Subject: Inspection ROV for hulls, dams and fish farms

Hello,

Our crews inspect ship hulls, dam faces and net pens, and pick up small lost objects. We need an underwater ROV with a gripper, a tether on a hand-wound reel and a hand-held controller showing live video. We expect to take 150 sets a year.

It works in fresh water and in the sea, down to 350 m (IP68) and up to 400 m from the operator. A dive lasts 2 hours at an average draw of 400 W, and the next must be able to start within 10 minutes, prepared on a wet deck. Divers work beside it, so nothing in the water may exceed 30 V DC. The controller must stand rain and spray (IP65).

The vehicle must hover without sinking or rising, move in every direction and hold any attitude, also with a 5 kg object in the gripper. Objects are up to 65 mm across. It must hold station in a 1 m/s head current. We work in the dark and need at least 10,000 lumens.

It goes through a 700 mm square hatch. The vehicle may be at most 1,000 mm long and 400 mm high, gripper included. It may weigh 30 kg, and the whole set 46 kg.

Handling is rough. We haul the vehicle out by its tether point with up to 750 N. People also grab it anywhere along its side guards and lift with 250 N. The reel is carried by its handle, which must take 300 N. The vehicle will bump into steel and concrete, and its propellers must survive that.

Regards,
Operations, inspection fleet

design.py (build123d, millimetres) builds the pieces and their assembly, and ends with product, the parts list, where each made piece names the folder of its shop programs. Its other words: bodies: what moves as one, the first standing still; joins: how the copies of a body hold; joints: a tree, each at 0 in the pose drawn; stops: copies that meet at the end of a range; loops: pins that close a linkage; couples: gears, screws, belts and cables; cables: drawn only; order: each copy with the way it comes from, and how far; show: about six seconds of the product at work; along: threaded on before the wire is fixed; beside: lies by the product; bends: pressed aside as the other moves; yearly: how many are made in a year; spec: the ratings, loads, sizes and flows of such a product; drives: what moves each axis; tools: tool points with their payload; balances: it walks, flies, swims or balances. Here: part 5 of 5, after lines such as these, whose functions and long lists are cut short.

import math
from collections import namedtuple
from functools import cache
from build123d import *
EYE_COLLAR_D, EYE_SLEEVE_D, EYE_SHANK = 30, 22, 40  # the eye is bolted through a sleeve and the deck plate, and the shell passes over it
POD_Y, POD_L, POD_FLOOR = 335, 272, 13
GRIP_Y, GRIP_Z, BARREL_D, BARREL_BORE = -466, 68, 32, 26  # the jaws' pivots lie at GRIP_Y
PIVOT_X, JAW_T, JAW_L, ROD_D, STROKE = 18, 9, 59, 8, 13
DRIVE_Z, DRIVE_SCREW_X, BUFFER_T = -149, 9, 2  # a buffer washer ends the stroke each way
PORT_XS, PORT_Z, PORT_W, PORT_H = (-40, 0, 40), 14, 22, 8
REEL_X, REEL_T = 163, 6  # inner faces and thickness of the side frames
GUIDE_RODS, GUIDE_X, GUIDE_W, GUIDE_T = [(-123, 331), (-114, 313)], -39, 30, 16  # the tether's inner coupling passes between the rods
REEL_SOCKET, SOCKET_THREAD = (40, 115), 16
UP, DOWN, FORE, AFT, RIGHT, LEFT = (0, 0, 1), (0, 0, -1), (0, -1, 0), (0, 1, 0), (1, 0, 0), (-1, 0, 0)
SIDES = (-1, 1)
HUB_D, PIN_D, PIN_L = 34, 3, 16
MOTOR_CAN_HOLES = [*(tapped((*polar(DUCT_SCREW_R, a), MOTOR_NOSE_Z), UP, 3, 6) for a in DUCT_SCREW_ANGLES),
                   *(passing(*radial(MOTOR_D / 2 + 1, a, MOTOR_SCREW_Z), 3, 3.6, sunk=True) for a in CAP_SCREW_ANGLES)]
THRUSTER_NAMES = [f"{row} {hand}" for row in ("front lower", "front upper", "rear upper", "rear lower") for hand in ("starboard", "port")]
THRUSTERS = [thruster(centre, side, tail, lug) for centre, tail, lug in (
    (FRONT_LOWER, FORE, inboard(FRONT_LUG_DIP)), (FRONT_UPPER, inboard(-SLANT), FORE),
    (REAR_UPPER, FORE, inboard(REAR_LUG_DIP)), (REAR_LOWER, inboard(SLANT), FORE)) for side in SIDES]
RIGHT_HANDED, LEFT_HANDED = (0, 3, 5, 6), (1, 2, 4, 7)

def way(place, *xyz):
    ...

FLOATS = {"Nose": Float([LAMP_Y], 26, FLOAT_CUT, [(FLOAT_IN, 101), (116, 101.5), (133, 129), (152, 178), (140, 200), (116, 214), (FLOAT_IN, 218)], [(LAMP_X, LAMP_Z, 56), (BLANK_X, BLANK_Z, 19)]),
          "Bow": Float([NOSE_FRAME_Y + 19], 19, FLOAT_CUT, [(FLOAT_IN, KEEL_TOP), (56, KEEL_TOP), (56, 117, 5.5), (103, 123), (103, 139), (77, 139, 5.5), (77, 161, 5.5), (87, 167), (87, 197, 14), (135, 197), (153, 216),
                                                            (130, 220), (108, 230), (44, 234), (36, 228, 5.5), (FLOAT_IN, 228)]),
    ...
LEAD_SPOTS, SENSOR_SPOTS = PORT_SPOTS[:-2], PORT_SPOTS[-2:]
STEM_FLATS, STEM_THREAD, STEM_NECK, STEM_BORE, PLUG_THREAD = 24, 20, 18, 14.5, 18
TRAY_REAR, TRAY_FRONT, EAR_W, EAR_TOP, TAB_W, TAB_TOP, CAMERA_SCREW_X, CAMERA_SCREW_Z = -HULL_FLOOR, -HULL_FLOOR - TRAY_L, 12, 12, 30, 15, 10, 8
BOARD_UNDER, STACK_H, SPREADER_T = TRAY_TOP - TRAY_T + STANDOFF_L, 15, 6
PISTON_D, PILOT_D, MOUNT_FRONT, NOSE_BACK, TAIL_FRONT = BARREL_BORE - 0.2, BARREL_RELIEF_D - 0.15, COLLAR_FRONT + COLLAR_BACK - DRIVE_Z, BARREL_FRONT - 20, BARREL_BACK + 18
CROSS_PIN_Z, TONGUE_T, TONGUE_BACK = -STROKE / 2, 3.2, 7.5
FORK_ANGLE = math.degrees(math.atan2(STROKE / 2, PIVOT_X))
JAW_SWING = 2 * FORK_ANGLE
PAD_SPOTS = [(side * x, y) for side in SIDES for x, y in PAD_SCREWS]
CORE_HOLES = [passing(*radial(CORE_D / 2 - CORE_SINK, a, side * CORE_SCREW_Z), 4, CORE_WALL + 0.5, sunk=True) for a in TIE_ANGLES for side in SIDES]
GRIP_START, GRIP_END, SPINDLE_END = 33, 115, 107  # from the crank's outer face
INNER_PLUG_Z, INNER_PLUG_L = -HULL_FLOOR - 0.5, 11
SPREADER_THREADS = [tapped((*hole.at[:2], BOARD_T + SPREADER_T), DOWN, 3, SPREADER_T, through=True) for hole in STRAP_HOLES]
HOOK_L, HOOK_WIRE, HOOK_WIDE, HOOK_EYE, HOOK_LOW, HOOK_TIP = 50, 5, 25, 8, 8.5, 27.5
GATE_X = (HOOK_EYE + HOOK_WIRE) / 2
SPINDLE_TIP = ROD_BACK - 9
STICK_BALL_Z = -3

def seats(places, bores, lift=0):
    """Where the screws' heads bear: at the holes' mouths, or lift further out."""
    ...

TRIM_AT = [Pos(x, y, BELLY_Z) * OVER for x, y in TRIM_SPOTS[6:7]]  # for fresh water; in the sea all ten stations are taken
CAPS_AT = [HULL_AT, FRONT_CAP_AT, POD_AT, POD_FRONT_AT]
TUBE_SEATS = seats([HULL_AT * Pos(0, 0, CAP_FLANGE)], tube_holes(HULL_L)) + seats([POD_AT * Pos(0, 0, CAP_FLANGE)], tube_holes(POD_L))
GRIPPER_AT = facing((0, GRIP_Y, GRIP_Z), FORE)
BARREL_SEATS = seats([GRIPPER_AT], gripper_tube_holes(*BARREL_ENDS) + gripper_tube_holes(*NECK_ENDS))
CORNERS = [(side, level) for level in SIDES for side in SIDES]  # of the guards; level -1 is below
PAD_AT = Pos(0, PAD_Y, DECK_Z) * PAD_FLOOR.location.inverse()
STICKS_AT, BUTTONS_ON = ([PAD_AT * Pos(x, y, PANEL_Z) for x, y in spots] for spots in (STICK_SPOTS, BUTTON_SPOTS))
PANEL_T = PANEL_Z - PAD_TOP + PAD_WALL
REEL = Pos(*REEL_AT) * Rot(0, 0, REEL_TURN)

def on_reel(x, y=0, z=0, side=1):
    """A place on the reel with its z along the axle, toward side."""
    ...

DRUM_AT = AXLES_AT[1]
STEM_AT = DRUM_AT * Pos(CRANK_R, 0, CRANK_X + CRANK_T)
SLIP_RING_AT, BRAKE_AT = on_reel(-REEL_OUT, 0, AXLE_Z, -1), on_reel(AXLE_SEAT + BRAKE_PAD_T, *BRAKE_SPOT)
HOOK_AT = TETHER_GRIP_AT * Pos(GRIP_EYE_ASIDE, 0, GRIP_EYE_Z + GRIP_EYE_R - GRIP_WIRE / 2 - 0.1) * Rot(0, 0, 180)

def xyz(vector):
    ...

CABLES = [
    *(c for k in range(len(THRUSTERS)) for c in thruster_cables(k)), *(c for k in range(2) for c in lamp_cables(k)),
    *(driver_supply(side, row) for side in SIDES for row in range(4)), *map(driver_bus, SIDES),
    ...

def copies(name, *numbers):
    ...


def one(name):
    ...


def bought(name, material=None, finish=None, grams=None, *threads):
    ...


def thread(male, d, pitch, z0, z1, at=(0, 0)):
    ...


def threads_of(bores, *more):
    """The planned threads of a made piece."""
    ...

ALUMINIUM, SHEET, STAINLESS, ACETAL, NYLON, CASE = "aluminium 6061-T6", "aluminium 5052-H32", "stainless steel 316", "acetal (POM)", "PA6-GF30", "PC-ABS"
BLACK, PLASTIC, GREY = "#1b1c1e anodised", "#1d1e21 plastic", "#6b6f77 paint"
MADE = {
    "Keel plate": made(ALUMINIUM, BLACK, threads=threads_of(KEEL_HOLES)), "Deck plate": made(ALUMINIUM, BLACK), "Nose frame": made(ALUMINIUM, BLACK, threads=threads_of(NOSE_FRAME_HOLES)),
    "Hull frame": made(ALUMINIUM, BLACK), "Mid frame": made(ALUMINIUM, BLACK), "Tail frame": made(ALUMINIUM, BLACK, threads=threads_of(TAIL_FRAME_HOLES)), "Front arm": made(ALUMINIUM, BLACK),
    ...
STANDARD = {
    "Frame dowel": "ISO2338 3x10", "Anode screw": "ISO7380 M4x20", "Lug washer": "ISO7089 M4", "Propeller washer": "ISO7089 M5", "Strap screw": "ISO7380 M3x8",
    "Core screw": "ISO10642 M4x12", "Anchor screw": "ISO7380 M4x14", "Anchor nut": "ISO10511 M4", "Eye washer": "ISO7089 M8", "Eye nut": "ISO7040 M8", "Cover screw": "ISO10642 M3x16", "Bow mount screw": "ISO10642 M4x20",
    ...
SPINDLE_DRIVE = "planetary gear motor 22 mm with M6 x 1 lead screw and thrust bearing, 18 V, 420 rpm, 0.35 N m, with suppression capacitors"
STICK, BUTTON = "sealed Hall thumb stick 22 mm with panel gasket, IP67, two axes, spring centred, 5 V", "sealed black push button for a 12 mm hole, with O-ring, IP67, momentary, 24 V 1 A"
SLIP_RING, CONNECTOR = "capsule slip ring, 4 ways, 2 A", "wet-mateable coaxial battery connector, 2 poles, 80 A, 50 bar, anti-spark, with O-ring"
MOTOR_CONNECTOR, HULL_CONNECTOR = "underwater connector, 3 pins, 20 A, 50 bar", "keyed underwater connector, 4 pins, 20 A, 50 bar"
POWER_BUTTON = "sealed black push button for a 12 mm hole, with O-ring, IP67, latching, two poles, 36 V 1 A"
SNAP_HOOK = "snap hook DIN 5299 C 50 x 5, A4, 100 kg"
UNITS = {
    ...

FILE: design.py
    "Lead plug": bought(HULL_CONNECTOR + ", moulded-on plug with hexagon locking sleeve", "neoprene and acetal", "black plastic", 4, thread(False, 10, 1, 4, 10)),
    "Inner plug": bought(HULL_CONNECTOR + ", dry-side plug with locking sleeve", "acetal", "black plastic", 2, thread(False, 10, 1, INNER_PLUG_Z - 5, INNER_PLUG_Z)),
    "Seal support ring": bought("support ring 9 x 22 x 2 for a pressure shaft seal", "aluminium, anodised", BLACK, 1.7),
    "Trim anode": bought("zinc disc anode 38 x 11, for an M4 screw", "zinc", "zinc", 87),
    "Grommet": {**bought("split grommet for a 16 mm hole, 3 mm panel and 6 mm cable", "rubber EPDM", "black rubber", 1.5), "flexible": True},
    "Lead sleeve": {**bought("split cable sleeve grommet 6 x 8.5 x 24", "rubber, neoprene", "black rubber", 0.9), "flexible": True},
    "Reel grommet": {**bought("rubber grommet for a 6 mm hole, 6 mm panel and 3 mm cable", "rubber EPDM", "black rubber", 0.4), "flexible": True},
    "Cable penetrator": bought("potted cable gland M10 x 1 with O-ring, for cable to 7 mm, 100 bar", "aluminium, anodised", BLACK, 7, thread(True, 10, 1, -7, 0)),
    "Depth sensor": bought("depth and temperature sensor 0 to 50 bar, I2C, 3.3 V, M10 x 1 with O-ring", "aluminium, anodised", BLACK, 8, thread(True, 10, 1, -7, 0)),
    "Leak probe": bought("leak sensor probe, two contacts on a sponge, self-adhesive, 3.3 V", "FR4 and cellulose", "white plastic", 1),
    "Vacuum plug": bought("vacuum test plug M10 x 1 with O-ring", "aluminium, anodised", BLACK, 5, thread(True, 10, 1, -7, 0)),
    "Relief valve": bought("pressure relief plug M16 x 1.5 with O-ring", "aluminium, anodised", BLACK, 14, thread(True, 16, 1.5, -7, 0)),
    "Battery plug": bought(CONNECTOR + ", plug whose pin floats 1 mm", "aluminium, anodised, and neoprene", "black plastic", 36, thread(True, PLUG_THREAD, 1, -8, 0)),
    "Battery socket": bought(CONNECTOR + ", socket", "aluminium, anodised, and neoprene", "black plastic", 22, thread(True, 16, 1.5, -POD_FLOOR, 0)),
    "Battery pack": bought("lithium-ion battery pack 6S8P, 21700 cells, 21.6 V 46 Ah, with protection board, thermistor, 80 A fuse and two keyed 7 mm sockets", "cells in shrink sleeve", "blue plastic", 3600),
    "Clip spacer": bought("nylon spacer 4.3 x 8 x 15", "pa66", "black plastic", 0.6),
    "Pack pad": bought("foam pad 100 x 76 x 8, self-adhesive", "foam", "black rubber", 3),
    "Pack band": bought("foam tape 25 x 8, self-adhesive, with a slip film", "foam", "black rubber", 5),
    "Thermal pad": bought("thermal pad 48 x 35 x 0.5, 6 W/mK, die cut", "silicone", "grey rubber", 2),
    "Board gap pad": bought("thermal gap pad 68 x 44 x 3.5, 3 W/mK", "silicone", "grey rubber", 26),
    "Skirt gap pad": bought("thermal gap pad 140 x 12 x 2, 3 W/mK, self-adhesive, with a slip film", "silicone", "grey rubber", 8),
    "Strap gap pad": bought("thermal gap pad 40 x 14 x 2, 3 W/mK, self-adhesive, with a slip film", "silicone", "grey rubber", 3),
    "Compass": bought("three-axis compass module, I2C, 3.3 V, self-adhesive", "FR4", "black plastic", 1.5),
    "Camera": bought("4K low-light camera module with 150 degree lens, 5 V 2 W", "aluminium and glass", "black plastic", 55, *(thread(False, 3, 0.5, 0, 6, (side * CAMERA_SCREW_X, CAMERA_SCREW_Z)) for side in SIDES)),
    "Camera window": bought("toughened glass window 46 x 8", "glass", "clear", 33), "Lamp glass": bought("toughened glass window 30 x 6", "glass", "clear", 11),
    "Lamp LED": bought("COB LED module 25 mm with its own current regulator, 18 V 2.3 A 6000 lm", "aluminium and silicone", "#d9b06a plastic", 2),
    "Video computer": bought("video encoder and tether modem module with heat spreader, 5 V 8 W", "FR4 and aluminium", "green plastic", 80, *threads_of(SPREADER_THREADS)),
    "Stacking standoff": bought("brass board spacer M3, 15 long, stud 6", "brass", "brass", 3, thread(True, 3, 0.5, -0.75, -6), thread(False, 3, 0.5, STACK_H, STACK_H - 6)),
    "Thumb screw": bought("knurled thumb screw M5 x 12, with collar and locking patch, head 20 x 11.5, A4", STAINLESS, "stainless steel", 16, thread(True, 5, 0.8, 0, -12)),
    "Tether eye": bought("eye bolt M8 x 40 with collar, A4, 140 kg", STAINLESS, "stainless steel", 47, thread(True, 8, 1.25, -EYE_SHANK, 22 - EYE_SHANK)),
    "Tether socket": bought("circular connector M12, 4 pins, panel thread M16 x 1.5, potted, 50 bar, with cap, 60 V, 4 A", "brass, black chromed", "black plastic", 20, thread(True, SOCKET_THREAD, 1.5, -12, 0)),
    "Tether plug": bought("circular cable plug M12, 4 pins, straight, moulded on, 50 bar, 60 V, 4 A", "brass and polyurethane", "black plastic", 24),
    "Tether grip": bought("split wire-mesh cable grip with offset eye, laced on, for 5 to 7 mm cable, A4, 100 kg", STAINLESS, "stainless steel", 9),
    "Snap hook": bought(SNAP_HOOK, STAINLESS, "stainless steel", 13.3), "Snap hook gate": bought(SNAP_HOOK, STAINLESS, "stainless steel", 3.7),
    "Tether coil": bought("tether cable 6 mm, two pairs, aramid and foamed polyurethane, 410 m", "polyurethane cable", "#f0c419 plastic", 11580),
    "Gripper gear motor": bought(SPINDLE_DRIVE, "steel", "bright steel", 150, *(thread(False, 2.5, 0.45, DRIVE_Z, DRIVE_Z - 7, (side * DRIVE_SCREW_X, 0)) for side in SIDES)),
    "Gripper lead screw": bought(SPINDLE_DRIVE, "stainless steel", "stainless steel", 7, thread(True, 6, 1, DRIVE_Z, SPINDLE_TIP)),
    "Rear buffer": bought("buffer washer 9.7 x 13 x 2, 95 Shore A", "polyurethane rubber", "black rubber", 0.15), "Front buffer": bought("buffer washer 7.7 x 12 x 2, 95 Shore A", "polyurethane rubber", "black rubber", 0.15),
    "Jaw bush": bought("plain bush 4 x 5.5 x 9, plastic", "filled pa6 with solid lubricant", "dark grey plastic", 0.15), "Jaw pad": bought("rubber pad 6 x 9 x 1", "rubber NBR", "black rubber", 0.07),
    "Power switch body": bought(POWER_BUTTON, "stainless steel 304", "black plastic", 5, thread(True, 12, 0.75, 0, -12)), "Power button": bought(POWER_BUTTON, "stainless steel 304", "#34363a plastic", 1),
    "Brake pad": bought("rubber stem bumper 13 x 4, for a 6 mm hole", "rubber NBR", "black rubber", 0.6), "Rotor sleeve": bought("silicone sleeve 9.6 x 14 x 10, 30 Shore A", "silicone", "grey rubber", 0.9),
    "Tether clip": bought("rubber-lined P-clip for 6 mm cable, A4", STAINLESS, "stainless steel", 3),
    "Tether coupling": bought("in-line plug and socket M8, 4 pins, IP68, 60 V, 4 A", "brass and polyurethane", "black plastic", 12),
    "Screen": bought("7 inch touch display with cover glass, 5 V 4 W", "glass", "#16242c plastic", 150),
    "Stick base": bought(STICK, "pa66", "black plastic", 16, thread(True, 22, 1, 0, -10)), "Stick": bought(STICK, "pa66", "black plastic", 3),
    "Stick nut": bought(STICK, "brass", "nickel", 4, thread(False, 22, 1, -PANEL_T, -PANEL_T - 3)),
    "Button body": bought(BUTTON, "stainless steel 304", "black plastic", 5, thread(True, 12, 0.75, 0, -12)), "Button": bought(BUTTON, "stainless steel 304", "#34363a plastic", 1),
    **{nut: bought(button, "nickel brass", "nickel", 1, thread(False, 12, 0.75, 0, 3)) for nut, button in (("Button nut", BUTTON), ("Power switch nut", POWER_BUTTON))},
    "Controller main board": bought("single-board computer with tether modem, charger and three potted, flanged and capped sockets, IP67, 3.7 V 6 W", "FR4", "black plastic", 90),
    "Case seal": bought("closed-cell silicone sponge cord 2 mm, joined to a ring 715 long", "silicone foam", "black rubber", 1),
    "Socket gasket": bought("socket's panel gasket 27 x 13 x 2, closed-cell silicone sponge", "silicone foam", "black rubber", 0.1),
    "Breather plug": bought("membrane vent plug M6 x 0.75 with O-ring, IP68", "pa66", "black plastic", 0.6, thread(True, 6, 0.75, -7, 0)),
    "Sealing washer": bought("sealing washer 2.9 x 5.8 x 0.5, nylon, self-retaining", "pa66", "black plastic", 0.01),
    "Controller cell": bought("lithium pouch cell 1260110, 3.7 V, 10 Ah, with protection board and thermistor", "cell in aluminium foil", "aluminium", 185),
    "Drum bush": bought("flanged plain bush 20 x 23 x 7.5, flange 30, plastic", "filled pa6 with solid lubricant", "dark grey plastic", 2),
    "Drag washer": {**bought("wave spring washer 20 x 28 x 0.3, free height 3, for 20 mm shaft, 40 N", "stainless spring steel 301", "stainless steel", 0.7), "flexible": True},
    "Crank washer": bought("heavy washer DIN7349 6.4 x 17 x 3, A4", STAINLESS, "stainless steel", 4.6), "Grip washer": bought("washer 5.3 x 12 x 1, A4", STAINLESS, "stainless steel", 0.7),
    "Slip ring case": bought(SLIP_RING, "pa66", "black plastic", 9), "Slip ring rotor": bought(SLIP_RING, "pa66 and gold-plated rings", "black plastic", 4)}


def put(names, side=None, travel=None, **more):
    names = [names] if isinstance(names, str) else names
    step = {"put": [name if name[0] == "@" or name[-1].isdigit() else one(name) for name in names], **more}
    return step if side is None else {**step, "from": xyz(side), "travel": travel}


def group(name, *steps):
    return {"group": name, "steps": [s for step in steps for s in (step if isinstance(step, list) else [step])]}


def driven_in(name, places, numbers, travel=20):
    """Screws, each along its own axis."""
    return [put(copies(name, k), way(place, 0, 0, 1), travel) for k, place in zip(numbers, places)]


def propeller_of(k):
    return f"Right propeller-{RIGHT_HANDED.index(k) + 1}" if k in RIGHT_HANDED else f"Left propeller-{LEFT_HANDED.index(k) + 1}"


def thruster_steps(k):
    tail, n = way(THRUSTERS[k], 0, 0, 1), lambda *names: [f"{name}-{k + 1}" for name in names]
    return [group(f"rotor {k + 1}", put(n("Motor shaft")), put(n("Motor rotor"), tail, 80), put(n("Rear bearing inner ring", "Rear bearing outer ring"), tail, 10),
                  put(n("Front bearing inner ring", "Front bearing outer ring"), -tail, 62)),
            group(f"motor cap {k + 1}", put(n("Motor cap")), put(n("Motor O-ring"), -tail, 10), put(n("Thruster socket"), tail, 10)),
            group(f"thruster {k + 1}", put(n("Motor can")), put(n("Motor stator"), tail, 100), put(n("Preload washer"), tail, 100),
                  put(f"@rotor {k + 1}", tail, 155), put(copies("Shaft seal", 2 * k + 1), -tail, 54), put(n("Seal support ring"), -tail, 47), put(copies("Shaft seal", 2 * k), -tail, 45), put(f"@motor cap {k + 1}", tail, 20),
                  driven_in("Motor cap screw", seats([THRUSTERS[k]], MOTOR_CAN_HOLES[3:]), range(3 * k, 3 * k + 3)), put(n("Drive pin"), way(THRUSTERS[k], 1, 0, 0), PIN_L),
                  put(n("Duct"), -tail, 55), put(copies("Duct screw", range(3 * k, 3 * k + 3)), -tail, 40), put(propeller_of(k), -tail, 35), put(n("Propeller washer"), -tail, 15), put(n("Propeller nut"), -tail, 15))]


def thruster_fitted(k):
    outlet, outboard = way(THRUSTERS[k], 0, 0, -1), (120 * SIDES[k % 2], 0, 0)
    path = [[outboard], [outlet * 190], [outboard], [outlet * 10, (0, 200, 0)]][k // 2]
    return [put(f"@thruster {k + 1}", path=[xyz(move) for move in path]),
            *(put(copies(name, range(4 * k, 4 * k + 4)), outlet, 60) for name in ("Lug washer", "Lug screw")), put(copies("Thruster plug", k), -outlet, 10)]


def frame_fitted(k, name):
    """A frame stands on its two dowels and is screwed down before the next one comes."""
    return [group(f"frame {k + 1}", put(name), put(copies("Frame dowel", 2 * k, 2 * k + 1), DOWN, 10)), put(f"@frame {k + 1}", UP, 10), put(copies("Frame screw", 2 * k, 2 * k + 1), DOWN, 16)]


def capped(k):
    return put(copies("Cap O-ring", 2 * k), way(CAPS_AT[k], 0, 0, 1), 20), put(copies("Cap O-ring", 2 * k + 1), way(CAPS_AT[k], 0, 0, 1), 20)


def float_copies(name):
    return copies(f"{name} float", range(2 * len(FLOATS[name].rears)))


def floats_fitted(name):
    return [put(copy, (SIDES[k % 2], 0, 0), 200) for k, copy in enumerate(float_copies(name))]


def rail_fitted(k):
    side, level = CORNERS[k]
    outward = (0, 0, level)
    return [*(put(copies(name, 2 * k, 2 * k + 1), outward, 15) for name in ("Stay seat", "Stay")), put(copies("Stay screw", range(4 * k, 4 * k + 4)), outward, 25),
            group(f"rail {k + 1}", put(copies("Rail", k)), put(copies("Rail float", 2 * k), FORE, 175), put(copies("Rail float", 2 * k + 1), AFT, 220),
                  put(copies("Rail plug", 2 * k), FORE, 25), put(copies("Rail plug", 2 * k + 1), AFT, 25), put(copies("Plug screw", 2 * k, 2 * k + 1), outward, 15)),
            put(f"@rail {k + 1}", (side, 0, 0), 35), put(copies("Rail screw", 2 * k, 2 * k + 1), outward, 22)]


FRAMES = [*map(one, ("Hull frame", "Mid frame", "Tail frame", "Nose frame")), *copies("Front arm", 0, 1)]
AXLE_WAY = way(REEL, 1, 0, 0)
PAD_UP = way(PAD_AT, 0, 0, 1)
ORDER = [
    *(step for k in range(len(THRUSTERS)) for step in thruster_steps(k)),
    group("tray", put("Board tray"), put(copies("Clinch standoff", range(8)), DOWN, 12), put("Camera", FORE, 10), put(copies("Tray screw", 2, 3), AFT, 12), put("Compass", UP, 10),
          put("Skirt gap pad-1", RIGHT, 10), put("Skirt gap pad-2", LEFT, 10),
          put(copies("Thermal pad", range(8)), DOWN, 10), put(copies("Motor driver board", range(8)), DOWN, 10), put(copies("Board screw", range(16)), DOWN, 10)),
    group("front cap", put("Front cap"), *capped(1), put("Camera window", FORE, 12), put("Window O-ring", FORE, 6), put("Camera bezel", FORE, 15)),
    group("stem", put("Plug stem"), put("Stem O-ring", FORE, 17), put("Battery plug", AFT, 12)),
    group("hull", put("Rear cap"), *capped(0), put("@stem", AFT, 18), put(["Depth sensor", "Vacuum plug"], AFT, 10), put(copies("Hull socket", range(12)), AFT, 24), put("Leak probe", FORE, 20),
          put("@tray", FORE, 25), put(copies("Tray screw", 0, 1), FORE, 10), [put(copies("Inner plug", k), path=[[0, -INNER_PLUG_L - 1, 0], xyz((x, 0, z))]) for k, (x, z) in enumerate(LEAD_SPOTS)],
          put("Board gap pad", UP, 10), put(["Power board", "Control board"], UP, 20),
          put(copies("Stacking standoff", range(4)), UP, 10), put("Video computer", UP, 10), put(copies("Board screw", range(16, 24)), UP, 10), put("Heat strap", UP, 10), put(copies("Strap screw", 0, 1), UP, 10),
          put("Strap gap pad", UP, 10), put("Hull tube", FORE, 270), put("@front cap", FORE, 75), driven_in("Tube screw", TUBE_SEATS, range(6))),
    group("pod front", put("Pod cap-2"), *capped(3), put("Battery socket", FORE, 16), put("Pack pad-2", AFT, 22)),
    group("pack", put("Battery pack"), put("Pack band-1", AFT, 60), put("Pack band-2", FORE, 50)),

    group("battery", put("Pod cap-1"), *capped(2), put("Relief valve", AFT, 10), put("Pack pad-1", FORE, 22), put("Pod tube", FORE, 30), put("@pack", FORE, 265), put("Pack spacer", FORE, 45), put("@pod front", FORE, 30),
          driven_in("Tube screw", TUBE_SEATS[6:], range(6, 12)), put("Battery handle", AFT, 15), put(copies("Handle screw", 0, 1), AFT, 10)),
    *(group(f"lamp {k + 1}", put(copies("Lamp housing", k)), put(copies("Cable penetrator", k), AFT, 10),
            [put(copies(name, k), FORE, 15) for name in ("Lamp LED", "Lamp glass", "Lamp O-ring", "Lamp ring")]) for k in range(2)),
    *(group(f"blank {k + 1}", put(copies("Blank", k)), put(copies("Blank O-ring", k), AFT, 6)) for k in range(2)),
    group("drive mount", put("Drive mount"), put("Barrel O-ring-2", AFT, 8), put("Barrel O-ring-3", FORE, 8)),
    group("gripper drive", put(["Gripper gear motor", "Gripper lead screw"]), put("@drive mount", FORE, 40), put(copies("Gear motor screw", 0, 1), FORE, 37),
          put("Rear buffer", FORE, 10), put("Drive nut", FORE, 28), put("Push rod", FORE, 10), put("Front buffer", FORE, 62)),
    *(group(f"jaw {k + 1}", put(copies("Jaw", k)), put(copies("Jaw bush", k), UP, 10), put(copies("Jaw pad", k), (-side, 0, 0), 5)) for k, side in enumerate(SIDES)),
    group("gripper nose", put("Gripper nose"), put("Barrel O-ring-1", AFT, 8), put("Rod O-ring-2", FORE, 15), put("Rod O-ring-1", FORE, 10)),
    group("gripper tail", put("Gripper tail"), put("Barrel O-ring-4", FORE, 8), put("Cable penetrator-3", AFT, 10),
          put(copies("Stacking standoff", 4, 5), FORE, 10), put("Gripper board", FORE, 10), put(copies("Board screw", 24, 25), FORE, 10)),
    group("gripper", put("Gripper barrel"), put("Barrel clamp-1", AFT, 105), put("Barrel clamp-2", AFT, 35), put(copies("Pinch screw", 0, 1), RIGHT, 25),
          put("@gripper drive", FORE, 105), put("Gripper neck", FORE, 135), put("@gripper nose", FORE, 48), put("@gripper tail", AFT, 42), driven_in("Barrel screw", BARREL_SEATS, range(8)),
          put("Yoke", FORE, 20), put(copies("Yoke screw", 0, 1), FORE, 30),
          [put(f"@jaw {k + 1}", (side * math.cos(math.radians(FORK_ANGLE)), -math.sin(math.radians(FORK_ANGLE)), 0), 35) for k, side in enumerate(SIDES)], put(copies("Pivot pin", 0, 1), UP, 18),
          put("Cross pin", UP, 12)),
    group("upper shell", put("Upper shell"), put("Clip spacer", UP, 10), put("Cable clip", UP, 10), put("Clip screw", UP, 32), put("Clip nut", DOWN, 12), put("Tether socket-1", UP, 12), put("Socket nut", DOWN, 10),
          put(copies("Grommet", 0, 1), in_place="opened")),
    group("controller top", put("Controller top"), put("Screen", PAD_UP, 10), [put([f"Stick base-{k}", f"Stick-{k}"], PAD_UP, 24) for k in (1, 2)], put(copies("Stick nut", 0, 1), -PAD_UP, 20),
          put(["Power switch body", "Power button"], PAD_UP, 22), [put([f"Button body-{k + 1}", f"Button-{k + 1}"], PAD_UP, 22) for k in range(3)], put(["Power switch nut", *copies("Button nut", range(3))], -PAD_UP, 20)),
    group("main board", put("Controller main board"), put(copies("Socket gasket", range(len(PORT_XS))), way(PAD_AT, *FORE), 10)),
    group("controller", put("Controller bottom"), put("Breather plug", -PAD_UP, 10), put("Breather nut", PAD_UP, 25),
          put("@main board", path=[xyz(way(PAD_AT, 0, 5, 0)), xyz(PAD_UP * 20)]), put(copies("Main board screw", range(4)), PAD_UP, 25),
          put("Controller cell", PAD_UP, 25), put("Case seal", PAD_UP, 10), put("@controller top", PAD_UP, 15),
          *(put(copies(name, range(len(PAD_SPOTS))), -PAD_UP, 30) for name in ("Sealing washer", "Case screw"))),
    group("deck", put("Deck plate"), put("Eye sleeve", UP, 10), put("Tether eye", UP, 42), put("Eye washer", DOWN, 15), put("Eye nut", DOWN, 15)),
    put("Keel plate"), *(step for k, name in enumerate(FRAMES) for step in frame_fitted(k, name)),
    *(step for k, name in enumerate((*copies("Thruster block", 0, 1), *copies("Tail block", 0, 1))) for step in (put(name, AFT, 10), put(copies("Block screw", 2 * k, 2 * k + 1), FORE, 18))),
    put("@hull", FORE, 340), put(copies("Hull screw", range(4)), AFT, 16), put(copies("Lead plug", range(12)), AFT, 10),
    put(copies("Battery post", 0, 1), AFT, 10), *(step for name in list(FLOATS)[1:] for step in floats_fitted(name)),
    put(["@lamp 1", "@lamp 2"], FORE, 40), put(copies("Lamp screw", range(4)), FORE, 20), put(float_copies("Nose"), FORE, 60), put("@deck", UP, 20), put(copies("Frame screw", range(12, 18)), UP, 16),
    put("Lower shell", DOWN, 110), put(copies("Chin screw", 0, 1), DOWN, 10), put("@upper shell", UP, 130), put(copies("Stud", 0, 1), UP, 22),
    put(copies("Accessory mount", 0, 1), UP, 10), put(copies("Mount screw", 0, 1), UP, 27), put("Snout float", FORE, 40), put("Nose plate", FORE, 70), put(copies("Nose screw", 0, 1), FORE, 55), put(["@blank 1", "@blank 2"], FORE, 15),
    *(step for k in (2, 3, 6, 7, 0, 1, 4, 5) for step in thruster_fitted(k)),
    put(copies("Lead sleeve", range(4)), in_place="opened"), *(step for k in range(len(CORNERS)) for step in rail_fitted(k)),
    put(copies("Guard bow", 0, 1), FORE, 30), put(copies("Guard bow", 2, 3), AFT, 30), put(copies("Bow screw", range(8)), DOWN, 18), put(copies("Bow screw", range(8, 16)), UP, 18),
    put(copies("Accessory mount", range(2, 10)), UP, 10), put(copies("Bow mount screw", range(8)), UP, 22),
    put("@gripper", DOWN, 25), put(copies("Clamp screw", range(4)), DOWN, 45), *(put(copies(name, range(len(TRIM_AT))), DOWN, 22) for name in ("Trim anode", "Anode screw")),
    put("@battery", AFT, 270), put(copies("Thumb screw", 0, 1), AFT, 15), put("@controller", UP, 10),
    group("drum", put("Drum flange-1"), put("Anchor screw", -AXLE_WAY, 16), put("Tether clip", AXLE_WAY, 12), put("Anchor nut", AXLE_WAY, 12),
          put("Hollow axle", -AXLE_WAY, 8), put(copies("Axle screw", range(4)), -AXLE_WAY, 12), put(copies("Tie rod", range(4)), AXLE_WAY, 10),
          put(copies("Tie rod screw", range(4)), -AXLE_WAY, 14), put("Drum core", AXLE_WAY, 300), put("Drum flange-2", AXLE_WAY, 10), put(copies("Tie rod screw", range(4, 8)), AXLE_WAY, 14),
          driven_in("Core screw", seats([DRUM_AT], CORE_HOLES), range(8)), put("Rotor sleeve", -AXLE_WAY, 14),
          put("Crank axle", AXLE_WAY, 8), put(copies("Axle screw", range(4, 8)), AXLE_WAY, 12), put("Drag washer", AXLE_WAY, 22)),
    group("brake", put("Brake knob"), put("Brake pad", -AXLE_WAY, 5)),
    group("far frame", put("Brake frame"), put("Drum bush-2", -AXLE_WAY, 10)),
    group("crank", put("Crank"), put("Crank stem", AXLE_WAY, 10), put("Crank grip", AXLE_WAY, 80), put("Grip washer", AXLE_WAY, 10), put("Grip screw", AXLE_WAY, 20)),
    group("reel", put("Reel frame-1"), put("Drum bush-1", AXLE_WAY, 10), put("Tether socket-2", -AXLE_WAY, 12), put("Reel grommet", -AXLE_WAY, 10),
          put(["Slip ring case", "Slip ring rotor"], -AXLE_WAY, 14), put(copies("Slip ring screw", 0, 1), -AXLE_WAY, 10), put("Socket cover", AXLE_WAY, 10), put(copies("Cover screw", 0, 1), AXLE_WAY, 18),
          put(["Handle bar", *copies("Base bar", 0, 1), *copies("Guide rod", 0, 1)], AXLE_WAY, 10),
          put([*copies("Bar screw", range(6)), *copies("Guide rod screw", 0, 1)], -AXLE_WAY, 18), put("Guide block", AXLE_WAY, 225), put("@drum", AXLE_WAY, 345), put("@far frame", AXLE_WAY, 22),
          put([*copies("Bar screw", range(6, 12)), *copies("Guide rod screw", 2, 3)], AXLE_WAY, 18),
          put("@crank", AXLE_WAY, 10), put("Crank washer", AXLE_WAY, 5), put("Crank screw", AXLE_WAY, 14), put("@brake", AXLE_WAY, 24),
          put("Tether coupling", path=[xyz(way(DRUM_AT, 0, 32, 0)), xyz(way(DRUM_AT, 60, 0, 0))]), put("Tether coil", in_place="wound")),
    put("@reel", UP, 10), put("Tether plug", UP, 10), put(["Snap hook", "Snap hook gate"], UP, 10), put("Tether grip", in_place="tied")]

DRUM = ["Drum core-1", *copies("Drum flange", 0, 1), *copies("Tie rod", range(4)), *copies("Tie rod screw", range(8)), *copies("Axle screw", range(8)), *copies("Core screw", range(8)),
        *map(one, ("Rotor sleeve", "Tether clip", "Anchor screw", "Anchor nut", "Tether coupling")),
        *map(one, ("Hollow axle", "Crank axle", "Crank", "Crank washer", "Crank screw", "Crank stem", "Grip washer", "Grip screw", "Slip ring rotor", "Tether coil", "Drag washer"))]
PROPELLERS = [f"{name} propeller" for name in THRUSTER_NAMES]
JAWS, STICKS, BUTTONS = ["starboard jaw", "port jaw"], ["left stick", "right stick"], ["lock button", "open button", "close button"]
GUIDE_TRAVEL, SIDE_FRAMES = REEL_X - GUIDE_W / 2, ["Reel frame-1", "Brake frame-1"]
TURNS = 360 * STROKE


def joint(name, kind, place, on="vehicle", moves=None, axis=(0, 0, 1), **more):
    return {"name": name, "type": kind, "on": on, "moves": moves or name, "at": xyz(place.position), "axis": xyz(way(place, *axis)), **more}


def thrust(turns):
    """All eight propellers turn; each hand its own way."""
    return {name: 360 * turns * (1 if k in RIGHT_HANDED else -1) for k, name in enumerate(PROPELLERS)}


product = {
    "name": "Underwater inspection ROV with gripper, tether reel and controller",
    "yearly": 150,
    "pieces": {**{name: {"folder": name.lower().replace(" ", "_"), **words} for name, words in MADE.items()},
               **{name: {"bought": size, **({} if size.startswith(("ORING", "BEARING")) else {"material": STAINLESS, "finish": "stainless steel"})} for name, size in STANDARD.items()}, **UNITS},
    "bodies": {"vehicle": ["Keel plate-1"],
               **{name: [propeller_of(k), *(f"{part}-{k + 1}" for part in ("Motor shaft", "Motor rotor", "Front bearing inner ring", "Rear bearing inner ring", "Drive pin", "Propeller washer", "Propeller nut"))]
                  for k, name in enumerate(PROPELLERS)},
               "lead screw": ["Gripper lead screw-1"], "push rod": ["Push rod-1", "Drive nut-1", "Cross pin-1", "Rear buffer-1", "Front buffer-1"],
               **{name: [f"{part}-{k + 1}" for part in ("Jaw", "Jaw bush", "Jaw pad")] for k, name in enumerate(JAWS)},
               **{name: copies("Stick", k) for k, name in enumerate(STICKS)}, **{name: copies("Button", k) for k, name in enumerate(BUTTONS)},
               "power button": ["Power button-1"], "brake knob": ["Brake knob-1", "Brake pad-1"], "drum": DRUM, "crank grip": ["Crank grip-1"], "tether guide": ["Guide block-1"], "hook gate": ["Snap hook gate-1"]},
    "joins": [*([f"{a}-{k + 1}", f"{b}-{k + 1}", how] for k in range(len(THRUSTERS)) for a, b, how in (
        ("Motor stator", "Motor can", "glue"), ("Motor rotor", "Motor shaft", "glue"),
        ("Front bearing inner ring", "Motor shaft", "press"), ("Rear bearing inner ring", "Motor shaft", "press"), ("Drive pin", "Motor shaft", "press"))),
              *([f"Shaft seal-{k + 1}", f"Motor can-{k // 2 + 1}", "press"] for k in range(2 * len(THRUSTERS))),
              *([dowel_, name, "press"] for k, name in enumerate(FRAMES) for dowel_ in copies("Frame dowel", 2 * k, 2 * k + 1)),
              *([f"Skirt gap pad-{k}", "Board tray-1", "glue"] for k in (1, 2)), ["Strap gap pad-1", "Heat strap-1", "glue"], ["Compass-1", "Camera-1", "glue"],
              *([f"Jaw {part}-{k}", f"Jaw-{k}", how] for k in (1, 2) for part, how in (("bush", "press"), ("pad", "glue"))), ["Brake pad-1", "Brake knob-1", "press"],
              *([name, "Board tray-1", "press"] for name in copies("Clinch standoff", range(8))),
              *([copy, "Keel plate-1", "glue"] for name in ("Cheek", "Fore", "Shoulder", "Waist", "Mid", "Pod") for copy in float_copies(name)),
              *([copy, "Nose frame-1", "glue"] for name in ("Nose", "Bow") for copy in float_copies(name)), *([copy, "Tail frame-1", "glue"] for copy in float_copies("Tail")),
              *([f"{a} float-{k}", f"{b} float-{k}", "glue"] for a, b in (("Quarter", "Pod"), ("Flank", "Bay")) for k in (1, 2)),
              *([f"Stern float-{k + 2}", other, "glue"] for k in (1, 2) for other in (f"Stern float-{k}", "Tail frame-1")), *([f"Rail float-{k + 1}", f"Rail-{k // 2 + 1}", "glue"] for k in range(8)),
              *([f"Blank-{k}", "Nose plate-1", "press"] for k in (1, 2)), *([f"Lamp LED-{k}", f"Lamp housing-{k}", "glue"] for k in (1, 2)),
              *([f"Pack pad-{k}", f"Pod cap-{k}", "glue"] for k in (1, 2)), *([f"Pack band-{k}", "Battery pack-1", "glue"] for k in (1, 2)),
              *([f"Pivot pin-{k}", "Yoke-1", "press"] for k in (1, 2)), ["Cross pin-1", "Push rod-1", "press"],
              *([f"Barrel clamp-{k}", "Gripper barrel-1", "clamp"] for k in (1, 2)),
              ["Drive nut-1", "Push rod-1", "glue"], ["Crank stem-1", "Crank-1", "glue"], *([f"Battery post-{k}", "Tail frame-1", "glue"] for k in (1, 2)),  # thread locker in their threads
              ["Leak probe-1", "Rear cap-1", "glue"], ["Screen-1", "Controller top-1", "glue"], ["Controller cell-1", "Controller bottom-1", "glue"],  # double-sided tape
              ["Controller bottom-1", "Upper shell-1", "rests"],
              *([f"Drum bush-{k}", frame, "press"] for k, frame in enumerate(SIDE_FRAMES, 1)), ["Tether coil-1", "Drum core-1", "linked"], ["Snap hook-1", "Tether grip-1", "linked"],
              ["Rotor sleeve-1", "Hollow axle-1", "press"], ["Slip ring rotor-1", "Rotor sleeve-1", "press"]],  # the soft sleeve turns the rotor and takes up the bush's play
    "joints": [*(joint(name, "hinge", place) for name, place in zip(PROPELLERS, THRUSTERS)),
               joint("lead screw", "hinge", GRIPPER_AT * Pos(0, 0, DRIVE_Z), axis=DOWN, range=[0, TURNS]),
               joint("push rod", "slide", GRIPPER_AT * Pos(0, 0, NOSE_BACK), range=[0, STROKE]),
               *(joint(name, "hinge", Pos(side * PIVOT_X, GRIP_Y, GRIP_Z), axis=(0, 0, side), range=[0, math.ceil(JAW_SWING)]) for name, side in zip(JAWS, SIDES)),
               # Sticks, buttons and the hook's gate go back by their own springs when the hand lets go
               *(joint(name, "ball", place * Pos(0, 0, STICK_BALL_Z), range=[-20, 20], holds_by="hand") for name, place in zip(STICKS, STICKS_AT)),
               *(joint(name, "slide", place, axis=DOWN, range=[0, 1.5], holds_by="hand") for name, place in zip(["power button", *BUTTONS], BUTTONS_ON)),
               joint("hook gate", "hinge", HOOK_AT * Pos(GATE_X, 0, HOOK_LOW), axis=FORE, range=[0, 30], holds_by="hand"),
               joint("brake knob", "screw", BRAKE_AT, axis=DOWN, pitch=1.5, range=[-14 * 360, 180], comes_out=True, holds_by=["Brake pad-1", "Drum flange-2"]),
               joint("drum", "hinge", DRUM_AT, holds_by=["Drag washer-1", "Drum bush-2"]), joint("crank grip", "hinge", STEM_AT * Pos(0, 0, GRIP_START), on="drum"),
               joint("tether guide", "slide", on_reel(GUIDE_X, *GUIDE_RODS[0]), range=[-GUIDE_TRAVEL - GUIDE_X, GUIDE_TRAVEL - GUIDE_X])],
    "stops": [{"joint": "push rod", "at": 0, "between": ["Rear buffer-1", "Drive mount-1"]}, {"joint": "push rod", "at": STROKE, "between": ["Front buffer-1", "Gripper nose-1"]},
              *({"joint": "tether guide", "at": side * GUIDE_TRAVEL - GUIDE_X, "between": ["Guide block-1", frame]} for frame, side in zip(SIDE_FRAMES, SIDES))],
    "bends": [["Brake pad-1", "Drum flange-2"]],
    "couples": [{"follows": "push rod", "drive": "lead screw", "ratio": 1 / 360, "between": ["Drive nut-1", "Gripper lead screw-1"]}],
    "loops": [{"between": [name, "push rod"], "type": "slot", "at": [0, GRIP_Y - CROSS_PIN_Z, GRIP_Z], "axis": [0, 0, 1], "along": xyz(Vector(side * PIVOT_X, CROSS_PIN_Z).normalized())}
              for name, side in zip(JAWS, SIDES)],
    # The sea cools each stator through its can. A propeller takes 0.73 N m at 3300 rpm and gives 80 N; the gripper closes with 100 N.
    "drives": [*({"joint": name, "by": [f"Motor stator-{k + 1}", f"Motor rotor-{k + 1}"], "rated": 0.8, "peak": 1.6, "speed": 3300 * 6} for k, name in enumerate(PROPELLERS)),
               {"joint": "lead screw", "by": ["Gripper gear motor-1", "Gripper lead screw-1"], "rated": 0.35, "peak": 0.7, "speed": 420 * 6}],
    "tools": [{"on": "Jaw-2", "at": [0, GRIP_Y - JAW_L + 8, GRIP_Z], "payload_kg": 5}],
    "balances": True,  # it swims
    "beside": SIDE_FRAMES,
    # Supply. Battery 21.6 V, fused at 80 A, through the wet plug and two 10 mm2 leads to the power board's screw terminals.
    # Motor rail 21.6 V, capped at 60 A by the sum of the drivers' shunts: the power board's motor switch feeds eight driver boards (15 A each, 30 A for a second) through 20 A fuses, XT30 plugs
    # and 2.5 mm2 pairs; each driver feeds one thruster by a 3 x 1.5 mm2 lead. The drivers get their leads on the bench, and every lead is plugged on each side of the rear cap.
    # Lamp outputs 2 x 18 V 2.3 A: on the power board, by their own leads, switched on the touch screen; the sea cools the lamps, which stay off in air.
    # Gripper 21.6 V, behind the motor switch, fused at 3 A: by a four-core lead to its board, whose bridge pulses 18 V and 2 A at most; the branch's shunt tells of a stall, which ends the stroke.
    # 5 V 3 A: power board to control board, video computer and camera, only while the controller's power button closes the loop through the tether's second pair.
    # 3.3 V: control board to its inertial sensor, the compass on the camera, the depth sensor, the leak probe and the power board's thermistor. It commands the drivers by two bus cables.
    # Stop: the controller's lock button, loss of the link or a leak opens the motor switch, for thrusters and gripper; the power button does so without any processor. The controller runs on its own 3.7 V cell.
    "cables": CABLES,
    "order": ORDER,
    "show": [{"light": True, "seconds": 0.4},
             {"move": {**thrust(3), "left stick.tilt": 18, "drum": 360, "tether guide": 110}, "seconds": 2, "steady": True},
             {"move": {**thrust(6), "left stick.tilt": 0, "lead screw": TURNS, "drum": 720, "tether guide": 0}, "seconds": 1.9, "steady": True},
             {"move": {**thrust(3), "right stick.lean": 18, "lead screw": 0, "drum": 360, "tether guide": -90}, "seconds": 1.9, "steady": True}],
    "spec": {"grams": 41400, "depth_m": 350, "volts": 21.6, "watts": 400, "run_hours": 2, "ip": 68,
             "loads": [{"on": "Tether eye-1", "newtons": 750, "way": xyz(UP)}, {"on": "Rail-4", "newtons": 250, "way": xyz(UP)},
                       {"on": "Handle bar-1", "newtons": 300, "way": xyz(UP)}, {"on": "Jaw-2", "newtons": 50, "way": xyz(DOWN)}]},
}
